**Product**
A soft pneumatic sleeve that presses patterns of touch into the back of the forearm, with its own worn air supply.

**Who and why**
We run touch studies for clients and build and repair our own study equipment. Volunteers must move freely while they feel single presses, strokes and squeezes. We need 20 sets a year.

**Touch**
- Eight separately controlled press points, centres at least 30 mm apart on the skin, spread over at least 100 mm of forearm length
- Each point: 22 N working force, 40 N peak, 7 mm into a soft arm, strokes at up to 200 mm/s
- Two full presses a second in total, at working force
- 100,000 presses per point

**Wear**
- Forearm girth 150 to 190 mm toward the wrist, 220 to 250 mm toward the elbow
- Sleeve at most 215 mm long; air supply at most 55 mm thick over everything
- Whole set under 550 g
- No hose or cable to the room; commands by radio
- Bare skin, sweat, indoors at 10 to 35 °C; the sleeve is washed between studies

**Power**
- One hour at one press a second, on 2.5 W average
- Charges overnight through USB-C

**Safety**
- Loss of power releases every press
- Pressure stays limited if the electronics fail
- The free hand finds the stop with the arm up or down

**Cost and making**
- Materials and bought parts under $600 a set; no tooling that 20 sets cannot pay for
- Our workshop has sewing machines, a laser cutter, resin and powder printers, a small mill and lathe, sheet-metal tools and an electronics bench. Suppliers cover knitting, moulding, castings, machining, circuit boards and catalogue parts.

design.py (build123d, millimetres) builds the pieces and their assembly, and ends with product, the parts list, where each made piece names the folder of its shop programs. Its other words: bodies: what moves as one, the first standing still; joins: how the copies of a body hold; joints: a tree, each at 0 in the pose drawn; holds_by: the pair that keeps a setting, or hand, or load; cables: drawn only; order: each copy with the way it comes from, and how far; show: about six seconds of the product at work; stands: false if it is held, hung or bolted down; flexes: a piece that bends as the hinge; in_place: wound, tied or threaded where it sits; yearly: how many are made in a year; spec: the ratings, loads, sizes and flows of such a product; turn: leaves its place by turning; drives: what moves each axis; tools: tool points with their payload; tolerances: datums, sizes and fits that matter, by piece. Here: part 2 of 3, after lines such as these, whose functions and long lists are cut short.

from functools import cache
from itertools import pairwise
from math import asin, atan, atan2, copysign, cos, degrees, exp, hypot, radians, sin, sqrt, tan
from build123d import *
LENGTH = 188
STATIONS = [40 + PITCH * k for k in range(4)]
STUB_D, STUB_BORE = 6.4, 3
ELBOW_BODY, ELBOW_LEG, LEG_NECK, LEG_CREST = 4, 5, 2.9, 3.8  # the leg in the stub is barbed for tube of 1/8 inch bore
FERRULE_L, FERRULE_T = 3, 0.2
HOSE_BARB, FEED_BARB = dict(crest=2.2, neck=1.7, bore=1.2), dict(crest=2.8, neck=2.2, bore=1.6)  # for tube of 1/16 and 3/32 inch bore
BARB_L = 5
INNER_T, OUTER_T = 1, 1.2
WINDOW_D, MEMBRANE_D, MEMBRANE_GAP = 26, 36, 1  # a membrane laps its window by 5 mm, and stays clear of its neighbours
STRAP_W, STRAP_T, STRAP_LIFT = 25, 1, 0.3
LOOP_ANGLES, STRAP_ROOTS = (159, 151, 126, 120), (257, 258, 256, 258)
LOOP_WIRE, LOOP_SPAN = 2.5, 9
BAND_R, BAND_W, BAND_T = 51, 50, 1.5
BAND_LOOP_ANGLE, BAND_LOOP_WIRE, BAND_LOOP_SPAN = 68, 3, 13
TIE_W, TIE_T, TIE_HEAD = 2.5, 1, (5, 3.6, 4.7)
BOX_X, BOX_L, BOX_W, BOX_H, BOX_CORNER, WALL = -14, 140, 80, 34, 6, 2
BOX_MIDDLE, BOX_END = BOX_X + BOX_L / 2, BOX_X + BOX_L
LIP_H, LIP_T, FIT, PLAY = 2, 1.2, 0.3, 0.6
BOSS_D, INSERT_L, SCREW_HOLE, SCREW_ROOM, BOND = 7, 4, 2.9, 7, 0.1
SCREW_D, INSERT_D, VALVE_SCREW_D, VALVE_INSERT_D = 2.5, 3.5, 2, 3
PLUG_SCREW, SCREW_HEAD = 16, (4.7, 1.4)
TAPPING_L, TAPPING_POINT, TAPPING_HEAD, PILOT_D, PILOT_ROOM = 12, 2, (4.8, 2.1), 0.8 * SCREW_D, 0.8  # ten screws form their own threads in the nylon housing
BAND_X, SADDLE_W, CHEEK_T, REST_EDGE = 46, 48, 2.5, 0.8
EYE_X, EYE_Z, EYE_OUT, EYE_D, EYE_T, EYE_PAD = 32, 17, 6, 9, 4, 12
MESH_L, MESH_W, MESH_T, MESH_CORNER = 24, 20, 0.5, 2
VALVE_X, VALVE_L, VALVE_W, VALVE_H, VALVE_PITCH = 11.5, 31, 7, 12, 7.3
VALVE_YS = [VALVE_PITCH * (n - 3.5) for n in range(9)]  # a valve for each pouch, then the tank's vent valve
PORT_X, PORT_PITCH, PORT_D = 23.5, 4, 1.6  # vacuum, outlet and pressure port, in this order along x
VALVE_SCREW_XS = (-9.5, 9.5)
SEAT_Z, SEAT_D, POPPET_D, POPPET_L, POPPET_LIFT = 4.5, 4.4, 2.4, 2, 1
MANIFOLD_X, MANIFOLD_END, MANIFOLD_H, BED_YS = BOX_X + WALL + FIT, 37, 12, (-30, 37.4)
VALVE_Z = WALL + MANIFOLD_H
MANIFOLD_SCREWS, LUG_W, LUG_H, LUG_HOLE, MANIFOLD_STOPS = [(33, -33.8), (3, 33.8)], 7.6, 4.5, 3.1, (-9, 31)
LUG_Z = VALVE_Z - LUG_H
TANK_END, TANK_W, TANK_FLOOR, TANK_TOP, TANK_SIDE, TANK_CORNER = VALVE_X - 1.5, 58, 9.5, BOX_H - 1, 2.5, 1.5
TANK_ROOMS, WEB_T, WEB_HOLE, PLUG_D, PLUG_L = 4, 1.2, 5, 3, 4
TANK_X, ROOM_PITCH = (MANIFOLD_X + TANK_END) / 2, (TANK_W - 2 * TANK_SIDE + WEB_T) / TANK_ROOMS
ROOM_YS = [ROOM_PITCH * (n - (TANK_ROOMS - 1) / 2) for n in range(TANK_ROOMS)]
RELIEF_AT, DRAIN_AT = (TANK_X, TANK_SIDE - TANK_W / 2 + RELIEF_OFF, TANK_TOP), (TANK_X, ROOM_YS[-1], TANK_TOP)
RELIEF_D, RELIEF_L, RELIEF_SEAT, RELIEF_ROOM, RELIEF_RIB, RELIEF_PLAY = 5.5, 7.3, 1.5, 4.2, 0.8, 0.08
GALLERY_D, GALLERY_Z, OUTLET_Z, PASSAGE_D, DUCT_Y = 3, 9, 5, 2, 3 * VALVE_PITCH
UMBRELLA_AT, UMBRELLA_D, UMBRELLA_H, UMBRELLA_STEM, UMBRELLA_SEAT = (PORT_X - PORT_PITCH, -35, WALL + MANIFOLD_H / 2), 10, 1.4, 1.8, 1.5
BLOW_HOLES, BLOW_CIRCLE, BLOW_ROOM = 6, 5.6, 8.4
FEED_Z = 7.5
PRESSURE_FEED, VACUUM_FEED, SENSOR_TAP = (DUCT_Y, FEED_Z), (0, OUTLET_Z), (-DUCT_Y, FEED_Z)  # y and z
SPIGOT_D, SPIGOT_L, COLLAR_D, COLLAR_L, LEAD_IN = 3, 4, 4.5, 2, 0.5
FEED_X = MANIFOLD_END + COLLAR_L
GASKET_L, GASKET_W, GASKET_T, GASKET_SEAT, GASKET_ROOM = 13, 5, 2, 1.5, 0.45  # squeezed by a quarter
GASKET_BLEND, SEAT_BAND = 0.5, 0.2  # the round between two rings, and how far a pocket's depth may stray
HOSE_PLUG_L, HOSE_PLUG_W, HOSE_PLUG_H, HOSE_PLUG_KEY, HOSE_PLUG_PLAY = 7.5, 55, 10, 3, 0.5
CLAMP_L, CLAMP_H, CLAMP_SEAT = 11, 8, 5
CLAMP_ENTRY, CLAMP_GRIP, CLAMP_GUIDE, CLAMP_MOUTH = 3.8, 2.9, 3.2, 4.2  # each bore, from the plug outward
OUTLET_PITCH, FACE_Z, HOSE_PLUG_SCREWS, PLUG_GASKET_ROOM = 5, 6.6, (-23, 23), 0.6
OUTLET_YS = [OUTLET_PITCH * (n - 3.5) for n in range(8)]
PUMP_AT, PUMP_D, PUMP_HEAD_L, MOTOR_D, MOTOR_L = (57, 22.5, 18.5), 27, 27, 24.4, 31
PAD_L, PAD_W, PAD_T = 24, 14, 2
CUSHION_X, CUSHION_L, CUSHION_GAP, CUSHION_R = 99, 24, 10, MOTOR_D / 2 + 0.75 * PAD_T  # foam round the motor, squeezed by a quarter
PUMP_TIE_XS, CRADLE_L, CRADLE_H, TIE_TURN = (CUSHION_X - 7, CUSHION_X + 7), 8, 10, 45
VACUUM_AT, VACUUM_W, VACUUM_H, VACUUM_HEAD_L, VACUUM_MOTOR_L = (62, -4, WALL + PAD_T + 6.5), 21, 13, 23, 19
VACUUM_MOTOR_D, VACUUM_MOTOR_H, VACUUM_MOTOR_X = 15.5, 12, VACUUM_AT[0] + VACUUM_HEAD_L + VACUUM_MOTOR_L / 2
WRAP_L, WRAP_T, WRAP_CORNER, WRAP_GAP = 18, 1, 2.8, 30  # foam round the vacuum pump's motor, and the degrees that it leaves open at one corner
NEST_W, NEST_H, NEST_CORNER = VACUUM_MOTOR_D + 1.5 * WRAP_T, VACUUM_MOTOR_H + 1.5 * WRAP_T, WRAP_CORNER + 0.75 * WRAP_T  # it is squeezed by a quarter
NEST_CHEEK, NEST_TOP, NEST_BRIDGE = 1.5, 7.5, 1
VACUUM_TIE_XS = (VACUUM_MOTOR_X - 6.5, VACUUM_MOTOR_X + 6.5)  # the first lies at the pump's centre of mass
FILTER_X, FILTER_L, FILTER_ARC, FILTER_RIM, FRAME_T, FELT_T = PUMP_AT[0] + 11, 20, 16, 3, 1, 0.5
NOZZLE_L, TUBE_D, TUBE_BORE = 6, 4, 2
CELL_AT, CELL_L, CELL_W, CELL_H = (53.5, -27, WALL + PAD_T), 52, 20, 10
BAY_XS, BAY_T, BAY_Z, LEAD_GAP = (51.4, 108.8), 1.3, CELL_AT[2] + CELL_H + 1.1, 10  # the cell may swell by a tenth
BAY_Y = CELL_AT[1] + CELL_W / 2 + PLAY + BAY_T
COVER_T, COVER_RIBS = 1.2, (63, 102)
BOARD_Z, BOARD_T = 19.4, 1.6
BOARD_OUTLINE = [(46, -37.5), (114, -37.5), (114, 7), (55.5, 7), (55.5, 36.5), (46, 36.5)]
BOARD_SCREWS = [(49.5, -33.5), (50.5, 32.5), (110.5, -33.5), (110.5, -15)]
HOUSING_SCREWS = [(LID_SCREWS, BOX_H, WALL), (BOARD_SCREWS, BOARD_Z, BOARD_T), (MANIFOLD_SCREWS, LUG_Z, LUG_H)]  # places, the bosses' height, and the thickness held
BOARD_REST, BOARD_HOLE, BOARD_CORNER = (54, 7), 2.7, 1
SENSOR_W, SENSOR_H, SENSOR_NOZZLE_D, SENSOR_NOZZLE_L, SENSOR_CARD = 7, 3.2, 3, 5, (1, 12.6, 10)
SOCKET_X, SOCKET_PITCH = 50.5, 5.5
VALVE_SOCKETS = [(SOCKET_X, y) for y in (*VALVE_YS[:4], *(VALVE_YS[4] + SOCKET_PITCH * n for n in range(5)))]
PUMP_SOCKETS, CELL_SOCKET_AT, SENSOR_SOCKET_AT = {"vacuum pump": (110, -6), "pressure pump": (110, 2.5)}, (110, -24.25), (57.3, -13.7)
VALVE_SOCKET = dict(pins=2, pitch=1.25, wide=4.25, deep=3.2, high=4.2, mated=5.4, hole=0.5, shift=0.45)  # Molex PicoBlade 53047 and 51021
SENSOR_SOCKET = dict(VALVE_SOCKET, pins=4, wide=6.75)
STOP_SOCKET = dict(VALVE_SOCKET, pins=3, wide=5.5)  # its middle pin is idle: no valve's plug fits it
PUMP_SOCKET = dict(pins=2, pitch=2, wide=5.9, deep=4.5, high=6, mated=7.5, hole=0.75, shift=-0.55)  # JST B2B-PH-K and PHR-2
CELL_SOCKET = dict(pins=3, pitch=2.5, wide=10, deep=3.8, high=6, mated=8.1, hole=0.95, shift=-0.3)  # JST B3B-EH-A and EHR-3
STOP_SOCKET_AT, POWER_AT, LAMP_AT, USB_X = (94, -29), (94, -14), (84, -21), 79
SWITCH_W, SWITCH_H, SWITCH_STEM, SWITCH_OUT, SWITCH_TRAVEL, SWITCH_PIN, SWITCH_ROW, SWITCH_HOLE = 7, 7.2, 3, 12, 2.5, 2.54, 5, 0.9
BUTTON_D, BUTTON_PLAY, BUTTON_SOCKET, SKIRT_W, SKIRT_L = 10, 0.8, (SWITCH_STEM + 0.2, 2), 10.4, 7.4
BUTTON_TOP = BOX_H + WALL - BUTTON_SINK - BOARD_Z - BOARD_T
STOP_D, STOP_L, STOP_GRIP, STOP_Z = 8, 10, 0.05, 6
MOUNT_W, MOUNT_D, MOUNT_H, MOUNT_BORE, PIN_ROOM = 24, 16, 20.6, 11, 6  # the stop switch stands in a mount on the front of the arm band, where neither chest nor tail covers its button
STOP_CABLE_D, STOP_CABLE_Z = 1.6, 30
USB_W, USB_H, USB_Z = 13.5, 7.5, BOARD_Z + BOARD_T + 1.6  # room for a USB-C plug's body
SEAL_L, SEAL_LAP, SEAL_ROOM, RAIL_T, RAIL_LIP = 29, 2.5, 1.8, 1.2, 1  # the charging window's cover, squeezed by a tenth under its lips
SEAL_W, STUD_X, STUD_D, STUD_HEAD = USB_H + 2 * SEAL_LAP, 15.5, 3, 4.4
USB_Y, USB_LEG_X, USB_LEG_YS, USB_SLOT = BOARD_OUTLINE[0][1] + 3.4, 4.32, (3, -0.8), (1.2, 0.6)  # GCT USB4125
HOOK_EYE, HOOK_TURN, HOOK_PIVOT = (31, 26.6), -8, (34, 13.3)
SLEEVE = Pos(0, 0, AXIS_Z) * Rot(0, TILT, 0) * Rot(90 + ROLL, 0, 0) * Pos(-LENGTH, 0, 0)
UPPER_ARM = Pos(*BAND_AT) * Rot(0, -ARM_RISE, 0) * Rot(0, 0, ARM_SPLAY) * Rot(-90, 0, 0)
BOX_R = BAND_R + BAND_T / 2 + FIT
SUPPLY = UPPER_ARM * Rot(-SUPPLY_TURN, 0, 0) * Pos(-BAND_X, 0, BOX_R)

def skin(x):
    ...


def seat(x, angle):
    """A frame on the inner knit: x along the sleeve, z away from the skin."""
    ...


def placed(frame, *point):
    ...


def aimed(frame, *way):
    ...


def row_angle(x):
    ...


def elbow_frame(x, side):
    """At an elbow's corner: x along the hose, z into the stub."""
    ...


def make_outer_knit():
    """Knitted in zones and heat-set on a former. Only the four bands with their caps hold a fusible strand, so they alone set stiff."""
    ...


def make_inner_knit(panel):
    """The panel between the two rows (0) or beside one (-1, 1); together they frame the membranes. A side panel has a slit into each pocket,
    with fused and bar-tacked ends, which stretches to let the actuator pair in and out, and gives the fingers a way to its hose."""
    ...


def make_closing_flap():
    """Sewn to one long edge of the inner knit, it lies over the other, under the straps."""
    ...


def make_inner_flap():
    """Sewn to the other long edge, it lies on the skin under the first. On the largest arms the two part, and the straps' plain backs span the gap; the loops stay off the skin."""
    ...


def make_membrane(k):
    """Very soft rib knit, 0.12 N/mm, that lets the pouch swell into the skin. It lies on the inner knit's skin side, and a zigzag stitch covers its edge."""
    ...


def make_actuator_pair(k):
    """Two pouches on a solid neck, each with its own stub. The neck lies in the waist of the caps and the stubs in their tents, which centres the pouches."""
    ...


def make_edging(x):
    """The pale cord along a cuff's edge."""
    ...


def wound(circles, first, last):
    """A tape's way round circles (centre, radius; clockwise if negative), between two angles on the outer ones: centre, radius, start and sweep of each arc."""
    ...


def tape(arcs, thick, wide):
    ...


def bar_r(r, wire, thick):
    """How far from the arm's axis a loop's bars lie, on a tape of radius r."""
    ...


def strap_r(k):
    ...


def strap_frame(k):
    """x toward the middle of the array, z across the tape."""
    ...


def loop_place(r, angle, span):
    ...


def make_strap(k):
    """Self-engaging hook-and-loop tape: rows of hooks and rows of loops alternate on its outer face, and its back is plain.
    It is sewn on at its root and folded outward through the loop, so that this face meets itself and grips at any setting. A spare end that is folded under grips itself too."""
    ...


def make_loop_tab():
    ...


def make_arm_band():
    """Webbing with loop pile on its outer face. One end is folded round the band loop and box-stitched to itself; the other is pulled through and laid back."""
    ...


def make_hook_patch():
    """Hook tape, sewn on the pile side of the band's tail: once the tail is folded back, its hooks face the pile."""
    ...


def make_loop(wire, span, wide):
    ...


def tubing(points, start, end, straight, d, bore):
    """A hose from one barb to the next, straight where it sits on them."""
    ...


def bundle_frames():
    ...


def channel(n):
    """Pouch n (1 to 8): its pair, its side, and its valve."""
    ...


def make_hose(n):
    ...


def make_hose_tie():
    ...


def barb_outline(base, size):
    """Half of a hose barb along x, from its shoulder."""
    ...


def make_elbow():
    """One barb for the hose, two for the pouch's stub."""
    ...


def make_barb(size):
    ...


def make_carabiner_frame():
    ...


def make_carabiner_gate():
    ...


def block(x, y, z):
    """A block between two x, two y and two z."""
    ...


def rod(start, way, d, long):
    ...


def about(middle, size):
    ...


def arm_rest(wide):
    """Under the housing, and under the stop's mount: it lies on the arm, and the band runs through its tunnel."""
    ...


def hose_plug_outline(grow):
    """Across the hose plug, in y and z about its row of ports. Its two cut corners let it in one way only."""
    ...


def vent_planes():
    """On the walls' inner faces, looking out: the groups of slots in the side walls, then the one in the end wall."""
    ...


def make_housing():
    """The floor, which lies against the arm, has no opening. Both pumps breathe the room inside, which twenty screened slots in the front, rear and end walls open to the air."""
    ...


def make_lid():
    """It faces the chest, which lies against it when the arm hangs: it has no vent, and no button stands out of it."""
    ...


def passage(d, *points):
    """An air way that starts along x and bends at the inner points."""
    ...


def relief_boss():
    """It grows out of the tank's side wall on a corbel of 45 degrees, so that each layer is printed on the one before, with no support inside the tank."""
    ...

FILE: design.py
def tank():
    """Four rooms with round corners. The webs between them tie the walls together, and are pierced at floor and roof."""
    long, high, boss = TANK_END - MANIFOLD_X - 2 * WALL, TANK_TOP - WALL - TANK_FLOOR, relief_boss()
    with BuildPart() as rooms:
        with Locations(*[(TANK_X, y, TANK_FLOOR + high / 2) for y in ROOM_YS]):
            Box(long, ROOM_PITCH - WEB_T, high)
        fillet(rooms.edges(), TANK_CORNER)
        for z in (TANK_FLOOR + WEB_HOLE / 2 + FIT, TANK_FLOOR + high - WEB_HOLE / 2 - FIT):
            add([rod((TANK_X, y + ROOM_PITCH / 2 - WALL - WEB_T / 2, z), (0, 1, 0), WEB_HOLE, WEB_T + 2 * WALL) for y in ROOM_YS[:-1]])
        add(boss, mode=Mode.SUBTRACT)
    return rooms.part


def make_manifold():
    """Under the valves run a vacuum and a pressure gallery; the middle port of each pouch's valve leads to the hose plug's face.
    The vacuum gallery blows off through an umbrella valve. The pressure gallery leads to the tank, its relief valve, the sensor and the vent valve."""
    vacuum, pressure, (ux, uy, uz) = PORT_X - PORT_PITCH, PORT_X + PORT_PITCH, UMBRELLA_AT
    first, last, vent = VALVE_YS[0] - GALLERY_D / 2, VALVE_YS[-2] + GALLERY_D / 2, VALVE_YS[-1]
    rooms, rise = tank(), TANK_FLOOR + GALLERY_D - OUTLET_Z
    bores = [passage(PASSAGE_D, (PORT_X + PASSAGE_D / 2, y, OUTLET_Z), (TANK_END - 1, y, OUTLET_Z), (MANIFOLD_X + SCREW_ROOM, port, FACE_Z), (MANIFOLD_X, port, FACE_Z))
             for y, port in zip(VALVE_YS, OUTLET_YS)]
    # two ducts join the pressure gallery to the tank, between the outlets and under the vacuum gallery
    bores += [passage(GALLERY_D, (pressure + GALLERY_D / 2, y, OUTLET_Z), (VALVE_X, y, OUTLET_Z), (VALVE_X - rise, y, OUTLET_Z + rise)) for y in (-DUCT_Y, DUCT_Y)]
    with BuildPart() as manifold:
        add([block((MANIFOLD_X, TANK_END), about(0, TANK_W), (WALL, TANK_TOP)), block((TANK_END, MANIFOLD_END), BED_YS, (WALL, VALVE_Z))])
        fillet([edge for edge in manifold.edges().filter_by(Axis.Z) if abs(edge.center().X - TANK_END) > 1], 1.5)
        with BuildSketch(Plane.XY.offset(LUG_Z)):
            for x, y in MANIFOLD_SCREWS:
                with Locations((x, y - copysign(LUG_W / 2, y))):
                    SlotCenterToCenter(LUG_W, LUG_W, rotation=90)
        extrude(amount=LUG_H)
        add(block(about(ux, MANIFOLD_H), (uy, BED_YS[0]), (WALL, VALVE_Z)))
        # the gaskets' pockets and the tank
        with BuildSketch(Plane.XY.offset(VALVE_Z)):
            with Locations(*[(PORT_X, y) for y in VALVE_YS]):
                RectangleRounded(GASKET_L + 2 * GASKET_ROOM, GASKET_W + 2 * GASKET_ROOM, 1)
        extrude(amount=-GASKET_SEAT, mode=Mode.SUBTRACT)
        add(rooms, mode=Mode.SUBTRACT)
        # the umbrella valve's seat
        with BuildSketch(Plane((ux, uy, uz), z_dir=(0, 1, 0))):
            Circle(UMBRELLA_STEM / 2)
            with PolarLocations(BLOW_CIRCLE / 2, BLOW_HOLES):
                Circle(PORT_D / 2)
        extrude(amount=UMBRELLA_SEAT, mode=Mode.SUBTRACT)
        bores.append(rod((ux, uy + UMBRELLA_SEAT, uz), (0, 1, 0), BLOW_ROOM, BED_YS[0] - uy - UMBRELLA_SEAT))
        # the tank's drain hole, and the relief valve's seat
        bores += [rod(DRAIN_AT, (0, 0, -1), PLUG_D + BOND, WALL), rod(RELIEF_AT, (0, 0, -1), RELIEF_D + BOND, RELIEF_L), rod(RELIEF_AT, (0, 0, -1), RELIEF_ROOM, RELIEF_L + RELIEF_SEAT + RELIEF_D + 2)]
        # galleries, ports and inserts
        bores += [rod((x, start, GALLERY_Z), (0, 1, 0), GALLERY_D, end - start) for x, start, end in ((vacuum, BED_YS[0], last), (pressure, first, vent + GALLERY_D / 2))]
        for y in VALVE_YS:
            ports = ((vacuum, OUTLET_Z), (PORT_X, GALLERY_Z)) if y == vent else ((vacuum, GALLERY_Z), (PORT_X, OUTLET_Z), (pressure, GALLERY_Z))
            bores += [rod((x, y, VALVE_Z), (0, 0, -1), PORT_D, VALVE_Z - z) for x, z in ports]
            for x in VALVE_SCREW_XS:
                bores += [rod((PORT_X + x, y, VALVE_Z), (0, 0, -1), d, deep) for d, deep in ((VALVE_INSERT_D + BOND, INSERT_L), (VALVE_SCREW_D + 0.4, INSERT_L + 1))]
        bores += [rod((x, y, LUG_Z), (0, 0, 1), LUG_HOLE, LUG_H) for x, y in MANIFOLD_SCREWS]
        bores += [rod((MANIFOLD_X, y, FACE_Z), (1, 0, 0), d, deep) for y in HOSE_PLUG_SCREWS for d, deep in ((INSERT_D + BOND, INSERT_L), (SCREW_HOLE, INSERT_L + 1))]
        # the vent valve's middle port lies on the pressure gallery, and the port that is open without current leads to the air
        bores += [rod((pressure, vent, GALLERY_Z), (-1, 0, 0), PASSAGE_D, PORT_PITCH + PASSAGE_D / 2), rod((TANK_END, vent, OUTLET_Z), (1, 0, 0), PASSAGE_D, vacuum + PASSAGE_D / 2 - TANK_END)]
        # the pressure pump's feed and the sensor's tap, each where a duct rises to the gallery
        for (y, z), d, deep in ((PRESSURE_FEED, SPIGOT_D, SPIGOT_L), (SENSOR_TAP, SENSOR_NOZZLE_D + BOND, SENSOR_NOZZLE_L)):
            bores += [rod((MANIFOLD_END, y, z), (-1, 0, 0), *size) for size in ((PASSAGE_D, MANIFOLD_END - pressure), (d, deep + 0.5))]
            bores.append(rod((pressure, y, OUTLET_Z), (0, 0, 1), GALLERY_D - 0.4, GALLERY_Z - OUTLET_Z))
        # the vacuum pump's feed dives under the pressure gallery
        bores.append(rod((MANIFOLD_END, *VACUUM_FEED), (-1, 0, 0), SPIGOT_D, MANIFOLD_END - vacuum + GALLERY_D * 0.6))
        bores.append(rod((vacuum, *VACUUM_FEED), (0, 0, 1), GALLERY_D + 0.2, GALLERY_Z - OUTLET_Z))
        add(bores, mode=Mode.SUBTRACT)
    return manifold.part


def make_hose_plug():
    """Carries the eight hoses in their order. It goes through the housing's window, and two screws draw its gasket onto the manifold; that face is x = 0."""
    with BuildPart() as plug:
        with BuildSketch(Plane.YZ):
            Polygon(*hose_plug_outline(0), align=None)
        extrude(amount=-HOSE_PLUG_L)
        chamfer(plug.edges().group_by(Axis.X)[0] + plug.edges().group_by(Axis.X)[-1], FIT)
        with BuildSketch(Plane.YZ):
            RectangleRounded(OUTLET_PITCH * len(OUTLET_YS) + 2 * BOND, GASKET_W + 2 * PLUG_GASKET_ROOM, 1)
        extrude(amount=-GASKET_SEAT, mode=Mode.SUBTRACT)
        for ys, d, deep in ((OUTLET_YS, PASSAGE_D, HOSE_PLUG_L), (OUTLET_YS, SPIGOT_D, SPIGOT_L + 0.5), (HOSE_PLUG_SCREWS, SCREW_HOLE, HOSE_PLUG_L)):
            add([rod((-HOSE_PLUG_L, y, 0), (1, 0, 0), d, deep) for y in ys], mode=Mode.SUBTRACT)
    return plug.part


def make_hose_clamp():
    """The plug's two screws draw it over the barbs until it seats on the plug, at x = 0; the barbs' collars centre it. Each bore squeezes its hose's wall from 0.58 to 0.35
    on the barb's crest, which locks it there. The barbs end 4 mm inside, and the hoses leave through bell mouths."""
    recess, crest, tip = COLLAR_L + FIT, COLLAR_L + BARB_L / 2, COLLAR_L + BARB_L
    with BuildPart() as bore:
        with BuildSketch():
            with BuildLine():
                Polyline((-CLAMP_L, CLAMP_MOUTH / 2), (-CLAMP_L, 0), (-recess, 0), (-recess, CLAMP_ENTRY / 2), (1 - crest, CLAMP_GRIP / 2), (-1 - crest, CLAMP_GRIP / 2), (-tip, CLAMP_GUIDE / 2))
                TangentArc((-tip, CLAMP_GUIDE / 2), (-CLAMP_L, CLAMP_MOUTH / 2), tangent=(-1, 0))
            make_face()
        revolve(axis=Axis.X)
    with BuildPart() as clamp:
        with BuildSketch(Plane.YZ):
            SlotOverall(HOSE_PLUG_W, CLAMP_H)
        extrude(amount=-CLAMP_L)
        chamfer(clamp.edges().group_by(Axis.X)[0], FIT)
        with BuildSketch(Plane.YZ):
            SlotCenterToCenter(OUTLET_YS[-1] - OUTLET_YS[0], COLLAR_D + FIT)
        extrude(amount=-recess, mode=Mode.SUBTRACT)
        chamfer(clamp.faces().sort_by(Axis.X)[-1].inner_wires()[0].edges(), FIT)
        add([Pos(0, y, 0) * bore.part for y in OUTLET_YS], mode=Mode.SUBTRACT)
        for d, deep in ((SCREW_HOLE, CLAMP_L), (SCREW_HEAD[0] + PLAY, CLAMP_L - CLAMP_SEAT)):
            add([rod((-CLAMP_L, y, 0), (1, 0, 0), d, deep) for y in HOSE_PLUG_SCREWS], mode=Mode.SUBTRACT)
    return clamp.part


def make_gasket(pitch, holes):
    """A chain of rings, one round each port. The squeezed rubber spreads into the notches between them, so that the holes stay open."""
    with BuildPart() as gasket:
        with BuildSketch():
            with GridLocations(pitch, 0, holes, 1):
                Circle(GASKET_W / 2 + GASKET_BLEND)
            offset(amount=-GASKET_BLEND)
            with GridLocations(pitch, 0, holes, 1):
                Circle(PASSAGE_D / 2, mode=Mode.SUBTRACT)
        extrude(amount=GASKET_T)
    return gasket.part


def make_valve_gasket():
    return make_gasket(PORT_PITCH, 3)


def make_plug_gasket():
    return make_gasket(OUTLET_PITCH, len(OUTLET_YS))


def make_relief_body():
    """A cartridge, its inlet down; a spring inside holds the poppet on its seat."""
    with BuildPart() as body:
        add(rod((0, 0, 0), (0, 0, 1), RELIEF_D, RELIEF_L))
        chamfer(body.edges().filter_by(GeomType.CIRCLE), FIT)
        add([rod((0, 0, 0), (0, 0, 1), PORT_D, RELIEF_L), rod((0, 0, RELIEF_SEAT), (0, 0, 1), RELIEF_ROOM, POPPET_L + 2 * POPPET_LIFT)], mode=Mode.SUBTRACT)
    return body.part


def make_relief_poppet():
    """Four ribs guide it in the cartridge, and the air passes between them."""
    with BuildPart() as poppet:
        with BuildSketch(Plane.XY.offset(RELIEF_SEAT)):
            Circle(POPPET_D / 2)
            for turn in (0, 90):
                Rectangle(RELIEF_ROOM, RELIEF_RIB, rotation=turn)
            Circle((RELIEF_ROOM - RELIEF_PLAY) / 2, mode=Mode.INTERSECT)
        extrude(amount=POPPET_L)
    return poppet.part


def make_umbrella_valve():
    """Its rim lifts off the seat at z = 0 to let air out; the bulb on its stem holds it in."""
    r, stem, bulb = UMBRELLA_D / 2, UMBRELLA_STEM / 2, UMBRELLA_STEM / 2 + 0.4
    with BuildPart() as valve:
        with BuildSketch(Plane.XZ):
            with BuildLine():
                Polyline((0, UMBRELLA_H), (0, -2 * UMBRELLA_SEAT), (stem - 0.2, -2 * UMBRELLA_SEAT), (bulb, -UMBRELLA_SEAT), (stem, -UMBRELLA_SEAT), (stem, 0), (r, 0), (r, 0.4))
                TangentArc((0, UMBRELLA_H), (r, 0.4), tangent=(1, 0))
            make_face()
        revolve(axis=Axis.Z)
    return valve.part


def make_valve_body():
    """Its origin is the middle port. Without current the poppet shuts the pressure seat, and the pouch is open to the vacuum side."""
    front, room = VALVE_X - PORT_X, POPPET_L + POPPET_LIFT
    with BuildPart() as valve:
        add(block((front, front + VALVE_L), about(0, VALVE_W), (0, VALVE_H)))
        chamfer(valve.edges().filter_by(Axis.X).group_by(Axis.Z)[-1], 0.5)
        add([rod((x, 0, 0), (0, 0, 1), VALVE_SCREW_D + 0.4, VALVE_H) for x in VALVE_SCREW_XS], mode=Mode.SUBTRACT)
        add([rod((x, 0, 0), (0, 0, 1), PORT_D - 0.1, SEAT_Z) for x in (-PORT_PITCH, 0, PORT_PITCH)], mode=Mode.SUBTRACT)
        add([rod((-long / 2, 0, SEAT_Z), (1, 0, 0), d, long) for d, long in ((SEAT_D, room), (PORT_D, 2 * PORT_PITCH + 2))], mode=Mode.SUBTRACT)
    return valve.part


def make_valve_poppet():
    with BuildPart() as poppet:
        add(rod(((POPPET_LIFT - POPPET_L) / 2, 0, SEAT_Z), (1, 0, 0), POPPET_D, POPPET_L))
    return poppet.part


def nozzle(at):
    """A pump's barbed nozzle, pointing to -x."""
    with BuildPart() as part:
        with BuildSketch():
            Polygon((0, 0), (0, FEED_BARB["neck"] / 2), *barb_outline(NOZZLE_L - BARB_L, FEED_BARB)[2:], align=None)
        revolve(axis=Axis.X)
    return Pos(at) * Rot(0, 0, 180) * part.part


def make_pressure_pump_head():
    """It breathes in through a hole in its side."""
    outlet = Vector(PUMP_AT[0], *PRESSURE_FEED) - PUMP_AT
    barb = nozzle(outlet)
    with BuildPart() as head:
        add(rod((0, 0, 0), (1, 0, 0), PUMP_D, PUMP_HEAD_L))
        chamfer(head.edges().filter_by(GeomType.CIRCLE), 0.6)
        add(barb)
        add([rod(outlet - (NOZZLE_L, 0, 0), (1, 0, 0), PORT_D, 2 * NOZZLE_L), rod((NOZZLE_L, 0, PUMP_D / 2), (0, 0, -1), PASSAGE_D, NOZZLE_L)], mode=Mode.SUBTRACT)
    return head.part


def make_vacuum_pump_head():
    """It sucks at one nozzle and blows into the housing at the other."""
    sides = (-VACUUM_AT[1], VACUUM_AT[1])
    barbs = [nozzle(Vector(0, y, 0)) for y in sides]
    with BuildPart() as head:
        with BuildSketch(Plane.YZ):
            RectangleRounded(VACUUM_W, VACUUM_H, 2.5)
        extrude(amount=VACUUM_HEAD_L)
        add(barbs)
        add([rod((-NOZZLE_L, y, 0), (1, 0, 0), PORT_D, 2 * NOZZLE_L) for y in sides], mode=Mode.SUBTRACT)
    return head.part


def make_pump_motor(d, high, long):
    with BuildPart() as motor:
        with BuildSketch(Plane.YZ):
            Circle(d / 2)
            Rectangle(d + 1, high, mode=Mode.INTERSECT)
        extrude(amount=long)
        add(rod((long, 0, 0), (1, 0, 0), d / 4, 1))
        add([block((long, long + 1.5), about(way * d / 4, 0.4), about(0, 1.6)) for way in (-1, 1)])
    return motor.part


def cushion_way():
    return [(Vector(), (MOTOR_D + PAD_T) / 2 + 0.02, CUSHION_GAP / 2, 360 - CUSHION_GAP)]


def make_pump_cushion():
    """Foam tape round the motor: the pump touches nothing else but its tube, so it doesn't buzz into the arm."""
    return tape(cushion_way(), PAD_T, CUSHION_L)


def make_pump_tie():
    """Round the cushion and through the tunnel of a cradle; its origin lies on the motor's axis."""
    r, drop = CUSHION_R, PUMP_AT[2] - WALL - TIE_T - FIT
    with BuildPart() as tie:
        with BuildSketch(Plane.YZ):
            for out, mode in ((TIE_T, Mode.ADD), (0, Mode.SUBTRACT)):
                with BuildLine():
                    FilletPolyline((-r - out, 0), (-r - out, -drop - out), (r + out, -drop - out), (r + out, 0), radius=0.5 + out)
                    ThreePointArc((r + out, 0), (0, r + out), (-r - out, 0))
                make_face(mode=mode)
        extrude(amount=TIE_W / 2, both=True)
        add(block(about(0, TIE_HEAD[2]), about(0, TIE_HEAD[0]), (r + FIT, r + FIT + TIE_HEAD[1])).rotate(Axis.X, TIE_TURN))
    return tie.part


def vacuum_cushion_way():
    x, y, r = VACUUM_MOTOR_H / 2 - WRAP_CORNER, VACUUM_MOTOR_D / 2 - WRAP_CORNER, WRAP_CORNER + WRAP_T / 2 + 0.02
    return wound([(Vector(centre), r) for centre in ((x, y), (-x, y), (-x, -y), (x, -y), (x, y))], 45 + WRAP_GAP / 2, 45 - WRAP_GAP / 2)


def make_vacuum_cushion():
    """Foam tape round the flat-sided motor, between it and its cradle and ties."""
    return tape(vacuum_cushion_way(), WRAP_T, WRAP_L)


def make_vacuum_tie():
    """Round the cushion and under the cradle; its origin lies on the motor's axis."""
    with BuildPart() as tie:
        with BuildSketch(Plane.YZ):
            for out, mode in ((TIE_T, Mode.ADD), (0, Mode.SUBTRACT)):
                y, top, bottom = NEST_W / 2 + out, NEST_H / 2 + out, -NEST_H / 2 - NEST_BRIDGE - out
                with BuildLine():
                    FilletPolyline((-y, 0), (-y, bottom), (y, bottom), (y, 0), radius=0.5 + out)
                    FilletPolyline((y, 0), (y, top), (-y, top), (-y, 0), radius=NEST_CORNER + out)
                make_face(mode=mode)
        extrude(amount=TIE_W / 2, both=True)
        add(block(about(0, TIE_HEAD[2]), (NEST_W / 2 + FIT, NEST_W / 2 + FIT + TIE_HEAD[1]), about(0, TIE_HEAD[0])))
    return tie.part


def filter_way(lift, thick, long=FILTER_ARC):
    """Over the top of the pressure pump's head; long is measured on the frame."""
    sweep = degrees(long / (PUMP_D / 2 + FRAME_T / 2))
    return [(Vector(), PUMP_D / 2 + lift + thick / 2 + 0.02, -sweep / 2, sweep)]

def make_filter_frame():
    """Double-sided foam tape round the pressure pump's intake. It holds the felt off the hole, so that the air passes 140 mm2 of it, at 0.3 m/s."""
    opening = tape(filter_way(-FRAME_T, 3 * FRAME_T, FILTER_ARC - 2 * FILTER_RIM), 3 * FRAME_T, FILTER_L - 2 * FILTER_RIM)
    blank = tape(filter_way(0, FRAME_T), FRAME_T, FILTER_L)
    with BuildPart() as frame:
        add(blank)
        add(opening, mode=Mode.SUBTRACT)
    return frame.part


def make_intake_filter():
    """Filter felt, which keeps lint out of tank and valves. It is renewed with its frame once the lid is off."""
    return tape(filter_way(FRAME_T, FELT_T), FELT_T, FILTER_L)


def make_vent_mesh():
    """Water-repellent mesh behind a group of slots, stuck into its recess by the rim."""
    with BuildPart() as mesh:
        with BuildSketch():
            RectangleRounded(MESH_L, MESH_W, MESH_CORNER)
        extrude(amount=MESH_T)
    return mesh.part


def make_socket_cover():
    """A silicone flap over the charging window. Two lips press it to the wall; peeled out from under them, it hangs on its stud."""
    with BuildPart() as cover:
        with BuildSketch():
            with Locations((-USB_W / 2 - SEAL_LAP, 0)):
                RectangleRounded(SEAL_L, SEAL_W, SEAL_LAP, align=(Align.MIN, Align.CENTER))
            with Locations((STUD_X, 0)):
                Circle(STUD_D / 2, mode=Mode.SUBTRACT)
        extrude(amount=GASKET_T)
    return cover.part


def make_straight_tube(long):
    with BuildPart() as tube:
        with BuildSketch():
            Circle(TUBE_D / 2)
            Circle(TUBE_BORE / 2, mode=Mode.SUBTRACT)
        extrude(amount=long)
    return tube.part


def make_vacuum_tube():
    ends = [Vector(FEED_X, *VACUUM_FEED), Vector(VACUUM_AT[0], 0, VACUUM_AT[2])]
    return tubing(ends, Vector(1, 0, 0), Vector(1, 0, 0), (BARB_L, NOZZLE_L), TUBE_D, TUBE_BORE)


def make_pad():
    with BuildPart() as pad:
        with BuildSketch():
            RectangleRounded(PAD_L, PAD_W, 2)
        extrude(amount=PAD_T)
    return pad.part


def make_cell():
    with BuildPart() as cell:
        add(block((0, CELL_L), about(0, CELL_W), (0, CELL_H)))
        fillet(cell.edges().filter_by(Axis.X), 2)
    return cell.part


def make_cell_cover():
    """Lies on the walls of the cell's bay, between the board's posts; its ribs reach up to the board, which keeps it there.
    It holds the cell in if the tape lets go, and keeps the board's pins off the foil."""
    ys = (WALL + FIT - BOX_W / 2, BAY_Y)
    with BuildPart() as cover:
        add(block(BAY_XS, ys, (0, COVER_T)))
        with BuildSketch():
            with Locations(*BOARD_SCREWS):
                Circle(BOSS_D / 2 + FIT)
        extrude(amount=COVER_T, mode=Mode.SUBTRACT)
        add([block(about(x, WALL), (ys[0] + WALL, ys[1]), (COVER_T, BOARD_Z - FIT - BAY_Z)) for x in COVER_RIBS])
    return cover.part


def socket_pins(at, kind):
    return [(at[0], at[1] + (n - (kind["pins"] - 1) / 2) * kind["pitch"]) for n in range(kind["pins"])]


def switch_pins(at):
    return [(at[0] + i * SWITCH_PIN, at[1] + way * SWITCH_ROW / 2) for way in (-1, 1) for i in (-1, 0, 1)]


def make_board():
    holes = [(at, BOARD_HOLE) for at in BOARD_SCREWS] + [(pin, SWITCH_HOLE) for pin in switch_pins(POWER_AT)]
    sockets = ((VALVE_SOCKETS, VALVE_SOCKET), (PUMP_SOCKETS.values(), PUMP_SOCKET), ([CELL_SOCKET_AT], CELL_SOCKET), ([SENSOR_SOCKET_AT], SENSOR_SOCKET), ([STOP_SOCKET_AT], STOP_SOCKET))
    holes += [(pin, kind["hole"]) for spots, kind in sockets for at in spots for pin in socket_pins(at, kind)]
    with BuildPart() as board:
        with BuildSketch() as outline:
            Polygon(*BOARD_OUTLINE, align=None)
            fillet(outline.vertices(), BOARD_CORNER)
            for at, d in holes:
                with Locations(at):
                    Circle(d / 2, mode=Mode.SUBTRACT)
            with Locations(*[(USB_X + way * USB_LEG_X, USB_Y + y) for way in (-1, 1) for y in USB_LEG_YS]):
                SlotOverall(*USB_SLOT, rotation=90, mode=Mode.SUBTRACT)
        extrude(amount=BOARD_T)
    return board.part


def make_socket(kind):
    shift = -kind["shift"]
    with BuildPart() as socket:
        add(block(about(shift, kind["deep"]), about(0, kind["wide"]), (0, kind["high"])))
        add(block(about(shift, kind["deep"] - 1), about(0, kind["wide"] - 1), (1, kind["high"])), mode=Mode.SUBTRACT)
        add(block((shift, kind["deep"]), about(0, 1), (2, kind["high"])), mode=Mode.SUBTRACT)  # keyway
        add([rod((x, y, 0), (0, 0, -1), kind["hole"] - 0.2, BOARD_T + 1) for x, y in socket_pins((0, 0), kind)])
    return socket.part


def make_plug(kind):
    shift = -kind["shift"]
    with BuildPart() as plug:
        add(block(about(shift, kind["deep"] - 1.1), about(0, kind["wide"] - 1.1), (1, kind["mated"])))
        add(block(about(shift, kind["deep"] - 1.1), about(0, kind["wide"]), (kind["mated"] - 0.8, kind["mated"])))
        add(block((shift, shift + kind["deep"] / 2), about(0, 0.8), (2.2, kind["mated"])))  # key
    return plug.part


def make_sensor():
    """A sensor on a small card of its own, with a lead; its nozzle points to -x, into the manifold."""
    thick, wide, high = SENSOR_CARD
    with BuildPart() as sensor:
        add(rod((0, 0, 0), (-1, 0, 0), SENSOR_NOZZLE_D, SENSOR_NOZZLE_L))
        chamfer(sensor.edges().sort_by(Axis.X)[0], 0.4)
        add([block((0, SENSOR_H), about(0, SENSOR_W), about(0, SENSOR_W)), block((SENSOR_H, SENSOR_H + thick), about(0, wide), about(0, high))])
        add(rod((0, 0, 0), (-1, 0, 0), SENSOR_NOZZLE_D * 0.4, SENSOR_NOZZLE_L), mode=Mode.SUBTRACT)
    return sensor.part


def switch_case():
    with BuildPart() as body:
        with Locations((0, 0, SWITCH_H / 2)):
            Box(SWITCH_W, SWITCH_W, SWITCH_H)
        chamfer(body.faces().sort_by(Axis.Z)[-1].edges(), 0.3)
        with Locations(*[(0, way * SWITCH_W / 2, SWITCH_H * 0.4) for way in (-1, 1)]):
            Box(SWITCH_W * 0.4, 0.4, 1.4, mode=Mode.SUBTRACT)  # windows where the case snaps onto its base
        with Locations((0, 0, SWITCH_H)):
            Box(SWITCH_STEM + 0.2, SWITCH_STEM + 0.2, 3, mode=Mode.SUBTRACT)
        with Locations((0, 0, SWITCH_H - 0.7)):  # room for the stem's foot, which the lip above holds in
            Box(SWITCH_STEM + 1.2, SWITCH_STEM + 1.2, SWITCH_TRAVEL + 1.2, align=(Align.CENTER, Align.CENTER, Align.MAX), mode=Mode.SUBTRACT)
    return body.part


def make_switch_body():
    case = switch_case()
    with BuildPart() as body:
        add(case)
        with GridLocations(SWITCH_PIN, SWITCH_ROW, 3, 2):
            with Locations((0, 0, -1.25)):
                Box(0.6, 0.3, 4.5)
    return body.part


def make_switch_stem():
    foot = SWITCH_H - 1.75
    with BuildPart() as stem:
        with Locations((0, 0, foot)):
            Box(SWITCH_STEM + 1, SWITCH_STEM + 1, 1, align=(Align.CENTER, Align.CENTER, Align.MIN))
            Box(SWITCH_STEM, SWITCH_STEM, SWITCH_OUT - foot, align=(Align.CENTER, Align.CENTER, Align.MIN))
        chamfer(stem.faces().sort_by(Axis.Z)[-1].edges(), 0.3)
    return stem.part


def make_stop_button():
    """The switch's own cap, pushed onto the stem from outside; the stem's tip is its origin."""
    socket, deep = about(0, SWITCH_STEM - STOP_GRIP), BUTTON_SOCKET[1]
    with BuildPart() as button:
        with BuildSketch(Plane.XY.offset(-deep)):
            Circle(STOP_D / 2)
        extrude(amount=STOP_L)
        fillet(button.edges().sort_by(Axis.Z)[-1], 0.8)
        add(block(socket, socket, (-deep, 0)), mode=Mode.SUBTRACT)
        chamfer(button.edges(Select.LAST).group_by(Axis.Z)[0], FIT)
    return button.part


def make_stop_mount():
    """The arm band runs through it, so it can be slid to the front of any arm. The switch stands on a ledge in its well, with its pins bedded in glue,
    and the collar above shields the button from knocks at its side."""
    rest, x = arm_rest(MOUNT_W), BAND_X + BAND_W / 2
    with BuildPart() as mount:
        with BuildSketch():
            with Locations((x, 0)):
                RectangleRounded(BAND_W + 1 + 2 * CHEEK_T, MOUNT_W, REST_EDGE)
        extrude(amount=WALL)
        add(rest)
        add(rod((x, 0, WALL), (0, 0, 1), MOUNT_D, MOUNT_H - WALL))
        fillet(mount.faces().sort_by(Axis.Z)[-1].edges(), REST_EDGE)
        # the switch's well, room for its pins and for the button, and the cable's way out
        add([block(about(x, SWITCH_W + FIT), about(0, SWITCH_W + FIT), (STOP_Z, MOUNT_H)), block(about(x, PIN_ROOM), about(0, PIN_ROOM), (WALL, STOP_Z))], mode=Mode.SUBTRACT)
        add([rod((x, 0, STOP_Z + SWITCH_H), (0, 0, 1), MOUNT_BORE, MOUNT_H), rod((x, 0, STOP_Z - 2), (0, 1, 0), STOP_CABLE_D + PLAY, MOUNT_D)], mode=Mode.SUBTRACT)
    return mount.part


def make_power_button():
    """Its socket sits on the stem, whose tip is its origin. Its skirt keeps it under the lid, and slides on the switch's case:
    it laps the case by 2 mm or more wherever the stem stands, so the socket stays in line with the stem, within its lead-in."""
    socket_w, socket_h = BUTTON_SOCKET
    with BuildPart() as button:
        with BuildSketch():
            Circle(BUTTON_D / 2)
        extrude(amount=BUTTON_TOP - SWITCH_OUT)
        fillet(button.edges().sort_by(Axis.Z)[-1], 0.8)
        with BuildSketch(Plane.XY.offset(-SKIRT_L)):
            RectangleRounded(SKIRT_W, SKIRT_W, 1)
        extrude(amount=BOX_H - PLAY - (BOARD_Z + BOARD_T + SWITCH_OUT - SKIRT_L))
        for wide, bottom, top in ((SWITCH_W + 2 * FIT, -SKIRT_L, -socket_h), (socket_w, -socket_h, 0)):
            add(block(about(0, wide), about(0, wide), (bottom, top)), mode=Mode.SUBTRACT)
            chamfer(button.edges(Select.LAST).group_by(Axis.Z)[0], FIT)
    return button.part


def make_screw(d, long, head_d, head_h, domed):
    """With a hexagon socket of 1.5; the origin is under its head."""
    with BuildPart() as screw:
        add(rod((0, 0, 0), (0, 0, 1), head_d, head_h))
        fillet(screw.edges().sort_by(Axis.Z)[-1], head_h * 0.8 if domed else 0.2)
        add(rod((0, 0, 0), (0, 0, -1), d, long))
        chamfer(screw.edges().sort_by(Axis.Z)[0], d * 0.12)
        with BuildSketch(Plane.XY.offset(head_h)):
            RegularPolygon(0.75, 6, major_radius=False)
        extrude(amount=-head_h * 0.6, mode=Mode.SUBTRACT)
    return screw.part


def make_tapping_screw():
    """A pan head with a cross recess; the origin is under its head."""
    head_d, head_h = TAPPING_HEAD
    with BuildPart() as screw:
        with BuildSketch(Plane.XZ):
            r = SCREW_D / 2
            Polygon((0, -TAPPING_L), (r / 5, -TAPPING_L), (r, TAPPING_POINT - TAPPING_L), (r, 0), (head_d / 2, 0), (head_d / 2, head_h), (0, head_h), align=None)
        revolve(axis=Axis.Z)
        fillet(screw.edges().sort_by(Axis.Z)[-1], head_h / 2)
        with BuildSketch(Plane.XY.offset(head_h)):
            for turn in (0, 90):
                Rectangle(head_d / 2, 0.6, rotation=turn)
        extrude(amount=-head_h * 0.6, mode=Mode.SUBTRACT)
    return screw.part


def make_ring(d, bore, high):
    """An insert, which hangs from its face, or a ferrule."""
    with BuildPart() as ring:
        with BuildSketch():
            Circle(d / 2)
            Circle(bore / 2, mode=Mode.SUBTRACT)
        extrude(amount=high)
    return ring.part


def make_drain_plug():
    with BuildPart() as plug:
        add(rod((0, 0, 0), (0, 0, 1), PLUG_D, PLUG_L))
        chamfer(plug.edges().filter_by(GeomType.CIRCLE), 0.3)
    return plug.part


POUCHES, VALVES, VENT_VALVE = range(1, 9), range(1, 10), 9
ROWS = ["Wrist", "Second", "Third", "Elbow"]
ON_BOARD = SUPPLY * Pos(0, 0, BOARD_Z + BOARD_T)
STOP_MOUNT = UPPER_ARM * Rot(90, 0, 0) * Pos(-BAND_X, 0, BOX_R)  # like the supply unit's frame, but on the front of the arm
STOP_PLACE, POWER_PLACE = STOP_MOUNT * Pos(BAND_X + BAND_W / 2, 0, STOP_Z), ON_BOARD * Pos(*POWER_AT)
VENT_PLACES = [SUPPLY * plane.location for plane in vent_planes()]
BAND_PLACE = UPPER_ARM * Pos(BAND_W / 2, 0, 0) * Rot(0, -90, 0)
HOOK_PLACE = SUPPLY * Pos(EYE_X, -BOX_W / 2 - EYE_OUT, EYE_Z) * Rot(0, 0, HOOK_TURN) * Pos(-HOOK_EYE[0], -HOOK_EYE[1], 0)
PAD_SPOTS = [*((CELL_AT[0] + CELL_L * share, CELL_AT[1], WALL) for share in (0.25, 0.75)), (VACUUM_AT[0] + VACUUM_HEAD_L / 2, VACUUM_AT[1], WALL)]
HOSE_PLUG = SUPPLY * Pos(MANIFOLD_X, 0, FACE_Z)
BARB_PLACES = [HOSE_PLUG * Pos(-HOSE_PLUG_L, OUTLET_YS[channel(n)[2]], 0) * Rot(0, 0, 180) for n in POUCHES]
PLUG_SCREW_PLACES = [HOSE_PLUG * Pos(0, y, 0) * Rot(0, -90, 0) for y in HOSE_PLUG_SCREWS]
SCREW_PLACES = [SUPPLY * Pos(*at, z + held) for spots, z, held in HOUSING_SCREWS for at in spots]
RELIEF_PLACE = SUPPLY * Pos(*RELIEF_AT) * Pos(0, 0, -RELIEF_L)
FILTER_PLACE = SUPPLY * Pos(FILTER_X, *PUMP_AT[1:]) * Rot(0, -90, 0)
MOTOR_AT = Vector(PUMP_AT) + (PUMP_HEAD_L, 0, 0)
VACUUM_MOTOR_AT = Vector(VACUUM_AT) + (VACUUM_HEAD_L, 0, 0)


def pouch_place(n):
    k, side, _ = channel(n)
    return SLEEVE * seat(STATIONS[k], side * row_angle(STATIONS[k]))


def membrane_places(k):
    angle = degrees((MEMBRANE_D + MEMBRANE_GAP) / 2 / (skin(STATIONS[k]) - INNER_T / 2))
    return [SLEEVE * Rot(-side * angle, 0, 0) for side in (-1, 1)]


def valve_row(n):
    return -1 if n == VENT_VALVE else channel(n)[2]


def valve_place(n):
    return SUPPLY * Pos(PORT_X, VALVE_YS[valve_row(n)], VALVE_Z)


def bar_radius(k):
    return bar_r(strap_r(k), LOOP_WIRE, STRAP_T)


if __name__ == "__main__":
    elbow, hose_barb, feed_barb = make_elbow(), make_barb(HOSE_BARB), make_barb(FEED_BARB)
    tab, loop, pad = make_loop_tab(), make_loop(LOOP_WIRE, LOOP_SPAN, STRAP_W), make_pad()
    valve, poppet, gasket, pump_tie = make_valve_body(), make_valve_poppet(), make_valve_gasket(), make_pump_tie()
    valve_socket, valve_plug, pump_socket, pump_plug = make_socket(VALVE_SOCKET), make_plug(VALVE_SOCKET), make_socket(PUMP_SOCKET), make_plug(PUMP_SOCKET)
    vacuum_tie, mesh, stem = make_vacuum_tie(), make_vent_mesh(), make_switch_stem()
    screw, plug_screw = make_tapping_screw(), make_screw(SCREW_D, PLUG_SCREW, *SCREW_HEAD, True)
    insert, ferrule = make_ring(INSERT_D, SCREW_D, -INSERT_L), make_ring(STUB_D + 2 * FERRULE_T, STUB_D, FERRULE_L)
    valve_screw, valve_insert = make_screw(VALVE_SCREW_D, VALVE_H + INSERT_L, 3.8, 2, False), make_ring(VALVE_INSERT_D, VALVE_SCREW_D, -INSERT_L)
    assembly = Compound(children=[
        SLEEVE * make_outer_knit(),  # Outer knit-1
        SLEEVE * make_inner_knit(0),  # Inner knit-1
        SLEEVE * make_inner_knit(-1),  # Lower side knit-1
        SLEEVE * make_inner_knit(1),  # Upper side knit-1
        SLEEVE * make_closing_flap(),  # Closing flap-1
        SLEEVE * make_inner_flap(),  # Inner flap-1
        SLEEVE * make_edging(0),  # Wrist edging-1
        SLEEVE * make_edging(LENGTH),  # Elbow edging-1
        SLEEVE * make_actuator_pair(0),  # Wrist actuator pair-1
        SLEEVE * make_actuator_pair(1),  # Second actuator pair-1
        SLEEVE * make_actuator_pair(2),  # Third actuator pair-1
        SLEEVE * make_actuator_pair(3),  # Elbow actuator pair-1
        *[place * make_membrane(0) for place in membrane_places(0)],  # Wrist membrane
        *[place * make_membrane(1) for place in membrane_places(1)],  # Second membrane
        *[place * make_membrane(2) for place in membrane_places(2)],  # Third membrane
        *[place * make_membrane(3) for place in membrane_places(3)],  # Elbow membrane
        *[SLEEVE * elbow_frame(STATIONS[k], side) * elbow for k, side, _ in map(channel, POUCHES)],  # Barbed elbow
        *[SLEEVE * elbow_frame(STATIONS[k], side) * Pos(0, 0, ELBOW_BODY / 2 + LEAD_IN) * ferrule for k, side, _ in map(channel, POUCHES)],  # Stub ferrule
        strap_frame(0) * make_strap(0),  # Wrist strap-1
        strap_frame(1) * make_strap(1),  # Second strap-1
        strap_frame(2) * make_strap(2),  # Third strap-1
        strap_frame(3) * make_strap(3),  # Elbow strap-1
        *[strap_frame(k) * Rot(0, 0, LOOP_ANGLES[k]) * Pos(bar_radius(k), 0, 0) * tab for k in range(4)],  # Loop tab
        *[strap_frame(k) * loop_place(bar_radius(k), LOOP_ANGLES[k], LOOP_SPAN) * loop for k in range(4)],  # Strap loop
        make_hose(1),  # Hose 1-1
        make_hose(2),  # Hose 2-1
        make_hose(3),  # Hose 3-1
        make_hose(4),  # Hose 4-1
        make_hose(5),  # Hose 5-1
        make_hose(6),  # Hose 6-1
        make_hose(7),  # Hose 7-1
        make_hose(8),  # Hose 8-1
        bundle_frames()[0] * make_hose_tie(),  # Hose tie-1
        HOSE_PLUG * make_hose_plug(),  # Hose plug-1
        HOSE_PLUG * Pos(-GASKET_SEAT, 0, 0) * Plane.YZ.location * make_plug_gasket(),  # Plug gasket-1
        *[place * hose_barb for place in BARB_PLACES],  # Hose barb
        HOSE_PLUG * Pos(-HOSE_PLUG_L, 0, 0) * make_hose_clamp(),  # Hose clamp-1
        *[place * Pos(0, 0, HOSE_PLUG_L + CLAMP_SEAT) * plug_screw for place in PLUG_SCREW_PLACES],  # Plug screw
        BAND_PLACE * make_arm_band(),  # Arm band-1
        BAND_PLACE * make_hook_patch(),  # Hook patch-1
        BAND_PLACE * loop_place(bar_r(BAND_R, BAND_LOOP_WIRE, BAND_T), BAND_LOOP_ANGLE, BAND_LOOP_SPAN) * make_loop(BAND_LOOP_WIRE, BAND_LOOP_SPAN, BAND_W),  # Band loop-1
        HOOK_PLACE * make_carabiner_frame(),  # Carabiner frame-1
        HOOK_PLACE * make_carabiner_gate(),  # Carabiner gate-1
        SUPPLY * make_housing(),  # Housing-1
        SUPPLY * Pos(0, 0, BOX_H) * make_lid(),  # Lid-1
        *[place * mesh for place in VENT_PLACES],  # Vent mesh
        SUPPLY * Pos(USB_X, -BOX_W / 2, USB_Z) * Plane.XZ.location * Rot(0, 0, 180) * make_socket_cover(),  # Socket cover-1
        SUPPLY * make_manifold(),  # Manifold-1
        SUPPLY * Pos(*DRAIN_AT) * Pos(0, 0, -PLUG_L) * make_drain_plug(),  # Drain plug-1
        RELIEF_PLACE * make_relief_body(),  # Relief valve-1
        RELIEF_PLACE * make_relief_poppet(),  # Relief poppet-1
        SUPPLY * Pos(*UMBRELLA_AT) * Rot(90, 0, 0) * make_umbrella_valve(),  # Umbrella valve-1
        SUPPLY * Pos(MANIFOLD_END, *SENSOR_TAP) * make_sensor(),  # Pressure sensor-1
        *[valve_place(n) * Pos(0, 0, -GASKET_SEAT) * gasket for n in VALVES],  # Valve gasket
        *[valve_place(n) * valve for n in VALVES],  # Solenoid valve
        *[valve_place(n) * poppet for n in VALVES],  # Valve poppet
        *[valve_place(n) * Pos(x, 0, 0) * valve_insert for n in VALVES for x in VALVE_SCREW_XS],  # Valve insert
        *[valve_place(n) * Pos(x, 0, VALVE_H) * valve_screw for n in VALVES for x in VALVE_SCREW_XS],  # Valve screw, thread lock
        *[SUPPLY * Pos(MANIFOLD_END, *feed) * feed_barb for feed in (PRESSURE_FEED, VACUUM_FEED)],  # Feed barb
        SUPPLY * Pos(*PUMP_AT) * make_pressure_pump_head(),  # Pressure pump head-1
        SUPPLY * Pos(MOTOR_AT) * make_pump_motor(MOTOR_D, MOTOR_D + 1, MOTOR_L),  # Pressure pump motor-1
        SUPPLY * Pos(CUSHION_X, *PUMP_AT[1:]) * Rot(0, -90, 0) * make_pump_cushion(),  # Pump cushion-1
        *[SUPPLY * Pos(x, *PUMP_AT[1:]) * pump_tie for x in PUMP_TIE_XS],  # Pump tie
        FILTER_PLACE * make_filter_frame(),  # Filter frame-1
        FILTER_PLACE * make_intake_filter(),  # Intake filter-1
        SUPPLY * Pos(*VACUUM_AT) * make_vacuum_pump_head(),  # Vacuum pump head-1
        SUPPLY * Pos(VACUUM_MOTOR_AT) * make_pump_motor(VACUUM_MOTOR_D, VACUUM_MOTOR_H, VACUUM_MOTOR_L),  # Vacuum pump motor-1
        SUPPLY * Pos(VACUUM_MOTOR_X, *VACUUM_AT[1:]) * Rot(0, -90, 0) * make_vacuum_cushion(),  # Vacuum cushion-1
        *[SUPPLY * Pos(x, *VACUUM_AT[1:]) * vacuum_tie for x in VACUUM_TIE_XS],  # Vacuum pump tie
        SUPPLY * Pos(FEED_X, *PRESSURE_FEED) * Rot(0, 90, 0) * make_straight_tube(PUMP_AT[0] - FEED_X),  # Pressure tube-1
        SUPPLY * make_vacuum_tube(),  # Vacuum tube-1
        *[SUPPLY * Pos(*at) * pad for at in PAD_SPOTS],  # Foam pad
        SUPPLY * Pos(*CELL_AT) * make_cell(),  # Battery cell-1
        SUPPLY * Pos(0, 0, BAY_Z) * make_cell_cover(),  # Cell cover-1
        SUPPLY * Pos(0, 0, BOARD_Z) * make_board(),  # Controller board-1
        *[ON_BOARD * Pos(*VALVE_SOCKETS[valve_row(n)]) * valve_socket for n in VALVES],  # Valve socket
        *[ON_BOARD * Pos(*VALVE_SOCKETS[valve_row(n)]) * valve_plug for n in VALVES],  # Valve plug
        ON_BOARD * Pos(*SENSOR_SOCKET_AT) * make_socket(SENSOR_SOCKET),  # Sensor socket-1
        ON_BOARD * Pos(*SENSOR_SOCKET_AT) * make_plug(SENSOR_SOCKET),  # Sensor plug-1
        *[ON_BOARD * Pos(*at) * pump_socket for at in PUMP_SOCKETS.values()],  # Pump socket
        *[ON_BOARD * Pos(*at) * pump_plug for at in PUMP_SOCKETS.values()],  # Pump plug
        ON_BOARD * Pos(*CELL_SOCKET_AT) * make_socket(CELL_SOCKET),  # Cell socket-1
        ON_BOARD * Pos(*CELL_SOCKET_AT) * make_plug(CELL_SOCKET),  # Cell plug-1
        ON_BOARD * Pos(*STOP_SOCKET_AT) * make_socket(STOP_SOCKET),  # Stop socket-1
        ON_BOARD * Pos(*STOP_SOCKET_AT) * make_plug(STOP_SOCKET),  # Stop plug-1
        STOP_MOUNT * make_stop_mount(),  # Stop mount-1
        STOP_PLACE * make_switch_body(),  # Stop switch-1
        STOP_PLACE * stem,  # Stop stem-1
        STOP_PLACE * Pos(0, 0, SWITCH_OUT) * make_stop_button(),  # Stop button-1
        POWER_PLACE * make_switch_body(),  # Power switch-1
        POWER_PLACE * stem,  # Power stem-1
        POWER_PLACE * Pos(0, 0, SWITCH_OUT) * make_power_button(),  # Power button-1
        *[place * insert for place in PLUG_SCREW_PLACES],  # Insert
        *[place * screw for place in SCREW_PLACES],  # Tapping screw
    ])


def copies(name, count):
    return [f"{name}-{i}" for i in range(1, count + 1)]


def membrane(n):
    k, side, _ = channel(n)
    return f"{ROWS[k]} membrane-{1 if side < 0 else 2}"


def actuator(n):
    return f"{ROWS[channel(n)[0]]} actuator pair-1"


def made(name, material, finish, **more):
    return {name: {"folder": name.lower().replace(" ", "_"), "material": material, "finish": finish, **more}}


def bought(name, what, material, finish, grams, **more):
    return {name: {"bought": what, "material": material, "finish": finish, "grams": grams, **more}}


def put(names, frame=None, way=None, travel=45):
    return {"put": names, "from": list(aimed(frame, *way)), "travel": travel} if frame else {"put": names}


def lead(d, colour, *points):
    """A wire in the supply unit: each point is a place, or a place and a direction."""
    return {"d": d, "finish": f"{colour} plastic", "through": [["sleeve", list(placed(SUPPLY, *p[:3])), *([list(aimed(SUPPLY, *p[3:]))] if p[3:] else [])] for p in points]}


def leads():
    wires, top, bay = [], BOARD_Z + BOARD_T, BOX_END - 7

    def ends(at, kind):
        return [(x - kind["shift"], y, top + kind["mated"]) for x, y in socket_pins(at, kind)]

    for row, at in zip(VALVE_YS, VALVE_SOCKETS):
        for colour, (x, y, z) in zip(("red", "black"), ends(at, VALVE_SOCKET)):
            start = (VALVE_X + VALVE_L - 3, row + y - at[1], VALVE_Z + VALVE_H)
            wires.append(lead(0.8, colour, (*start, 0, 0, 1), ((start[0] + x) / 2, (start[1] + y) / 2, z + 4), (x, y, z, 0, 0, -1)))
    for colour, (x, y, z) in zip(("red", "blue", "yellow", "black"), ends(SENSOR_SOCKET_AT, SENSOR_SOCKET)):
        lane, gap = SENSOR_TAP[0] + (y - SENSOR_SOCKET_AT[1]) * 0.7, (VALVE_X + VALVE_L + BOARD_OUTLINE[0][0]) / 2
        wires.append(lead(0.7, colour, (MANIFOLD_END + SENSOR_H + SENSOR_CARD[0], lane, FEED_Z, 1, 0, 0), (gap, lane, VALVE_Z - 2, 0, 0, 1), (gap, lane, z - 1, 0, 0, 1),
                          (SOCKET_X, lane, z + 5.5), (x, y, z, 0, 0, -1)))
    for colour, (x, y, z) in zip(("red", "yellow", "black"), ends(CELL_SOCKET_AT, CELL_SOCKET)):
        wires.append(lead(1.4, colour, (CELL_AT[0] + CELL_L, y, CELL_AT[2] + CELL_H / 2, 1, 0, 0), (bay, y, BOARD_Z, 0, 0, 1), (x + 4.2, y, z + 3.6), (x, y, z, 0, 0, -1)))
    for name, motor, long, d in (("vacuum pump", VACUUM_MOTOR_AT, VACUUM_MOTOR_L, VACUUM_MOTOR_D), ("pressure pump", MOTOR_AT, MOTOR_L, MOTOR_D)):
        for way, colour, (x, y, z) in zip((-1, 1), ("red", "black"), ends(PUMP_SOCKETS[name], PUMP_SOCKET)):
            start, far = motor + (long + 1.5, way * d / 4, 0), name == "pressure pump"
            rise = (bay + 2, (start.Y + y) / 2 + 2, top + 2) if far else (bay, y, BOARD_Z, 0, 0, 1)
            wires.append(lead(1.2, colour, (*start, 1, 0, 0), rise, (x + 3.8, y + far, z + 3.6), (x, y, z, 0, 0, -1)))
    # the stop's two-core cable, from the switch's pins through the front wall to the board; torn, it leaves the drive rail off
    mount, (x, y), wall = SUPPLY.inverse() * STOP_MOUNT, STOP_SOCKET_AT, -BOX_W / 2
    start = [(*placed(mount, BAND_X + BAND_W / 2, out, STOP_Z - 2), *aimed(mount, 0, 1, 0)) for out in (SWITCH_ROW / 2 + 0.15, MOUNT_W / 2)]
    wires.append(lead(STOP_CABLE_D, "black", *start, (x, wall - 6, STOP_CABLE_Z - 8, 0, 0, 1), (x, wall - 1, STOP_CABLE_Z, 0, 1, 0), (x, wall + 4, STOP_CABLE_Z, 0, 1, 0),
                      (x - STOP_SOCKET["shift"], y, top + STOP_SOCKET["mated"], 0, 0, -1)))
    return wires


DOWN, KNIT, HOSE_GRAMS = (0, 0, 1), "#4e4f53 fabric", 0.0058
POUCH_GRADE, MANIFOLD_GRADE = "pure silicone resin, 50 Shore A, 400% or more at break", "tough resin for 80 C"
SIDE_KNITS = {-1: "Lower side knit-1", 1: "Upper side knit-1"}
VALVE = "miniature 3/2 solenoid valve, 7 mm, base mounted, 3.7 V 0.44 W, vacuum to 3 bar"
PRESSURE_PUMP = "diaphragm air pump 370, 3.7 V 3 W, 2.5 l/min, 1.5 bar, suppressed motor"
VACUUM_PUMP = "diaphragm vacuum pump 030, 3.7 V 1.3 W, 0.8 l/min, -0.4 bar, suppressed motor"
RELIEF_VALVE = "cartridge relief valve 5.5 mm, for air, opens at 1.4 bar"
CARABINER = "accessory carabiner 60 x 5, D shape, aluminium"
SWITCH = "PCB latching push switch 7 x 7, self-locking"
PLUG_INSERTS, SCREWS = copies("Insert", len(PLUG_SCREW_PLACES)), copies("Tapping screw", len(SCREW_PLACES))

VALVE_INSERTS, VALVE_SCREWS = copies("Valve insert", 2 * len(VALVES)), copies("Valve screw, thread lock", 2 * len(VALVES))
BONDED_IN_MANIFOLD = [*copies("Feed barb", 2), "Drain plug-1", "Relief valve-1", "Pressure sensor-1", *VALVE_INSERTS, *PLUG_INSERTS]
SOCKETS = [*copies("Valve socket", len(VALVES)), *copies("Pump socket", 2), "Cell socket-1", "Sensor socket-1", "Stop socket-1"]
MESHES = copies("Vent mesh", len(VENT_PLACES))
VALVE_JOINTS = {n: "vent valve" if n == VENT_VALVE else f"valve {n}" for n in VALVES}
TANK_SHUT = {"vent valve": POPPET_LIFT}

product = {
    "name": "Knitted pneumatic haptic forearm sleeve, a soft wearable robot",
    "yearly": 20,
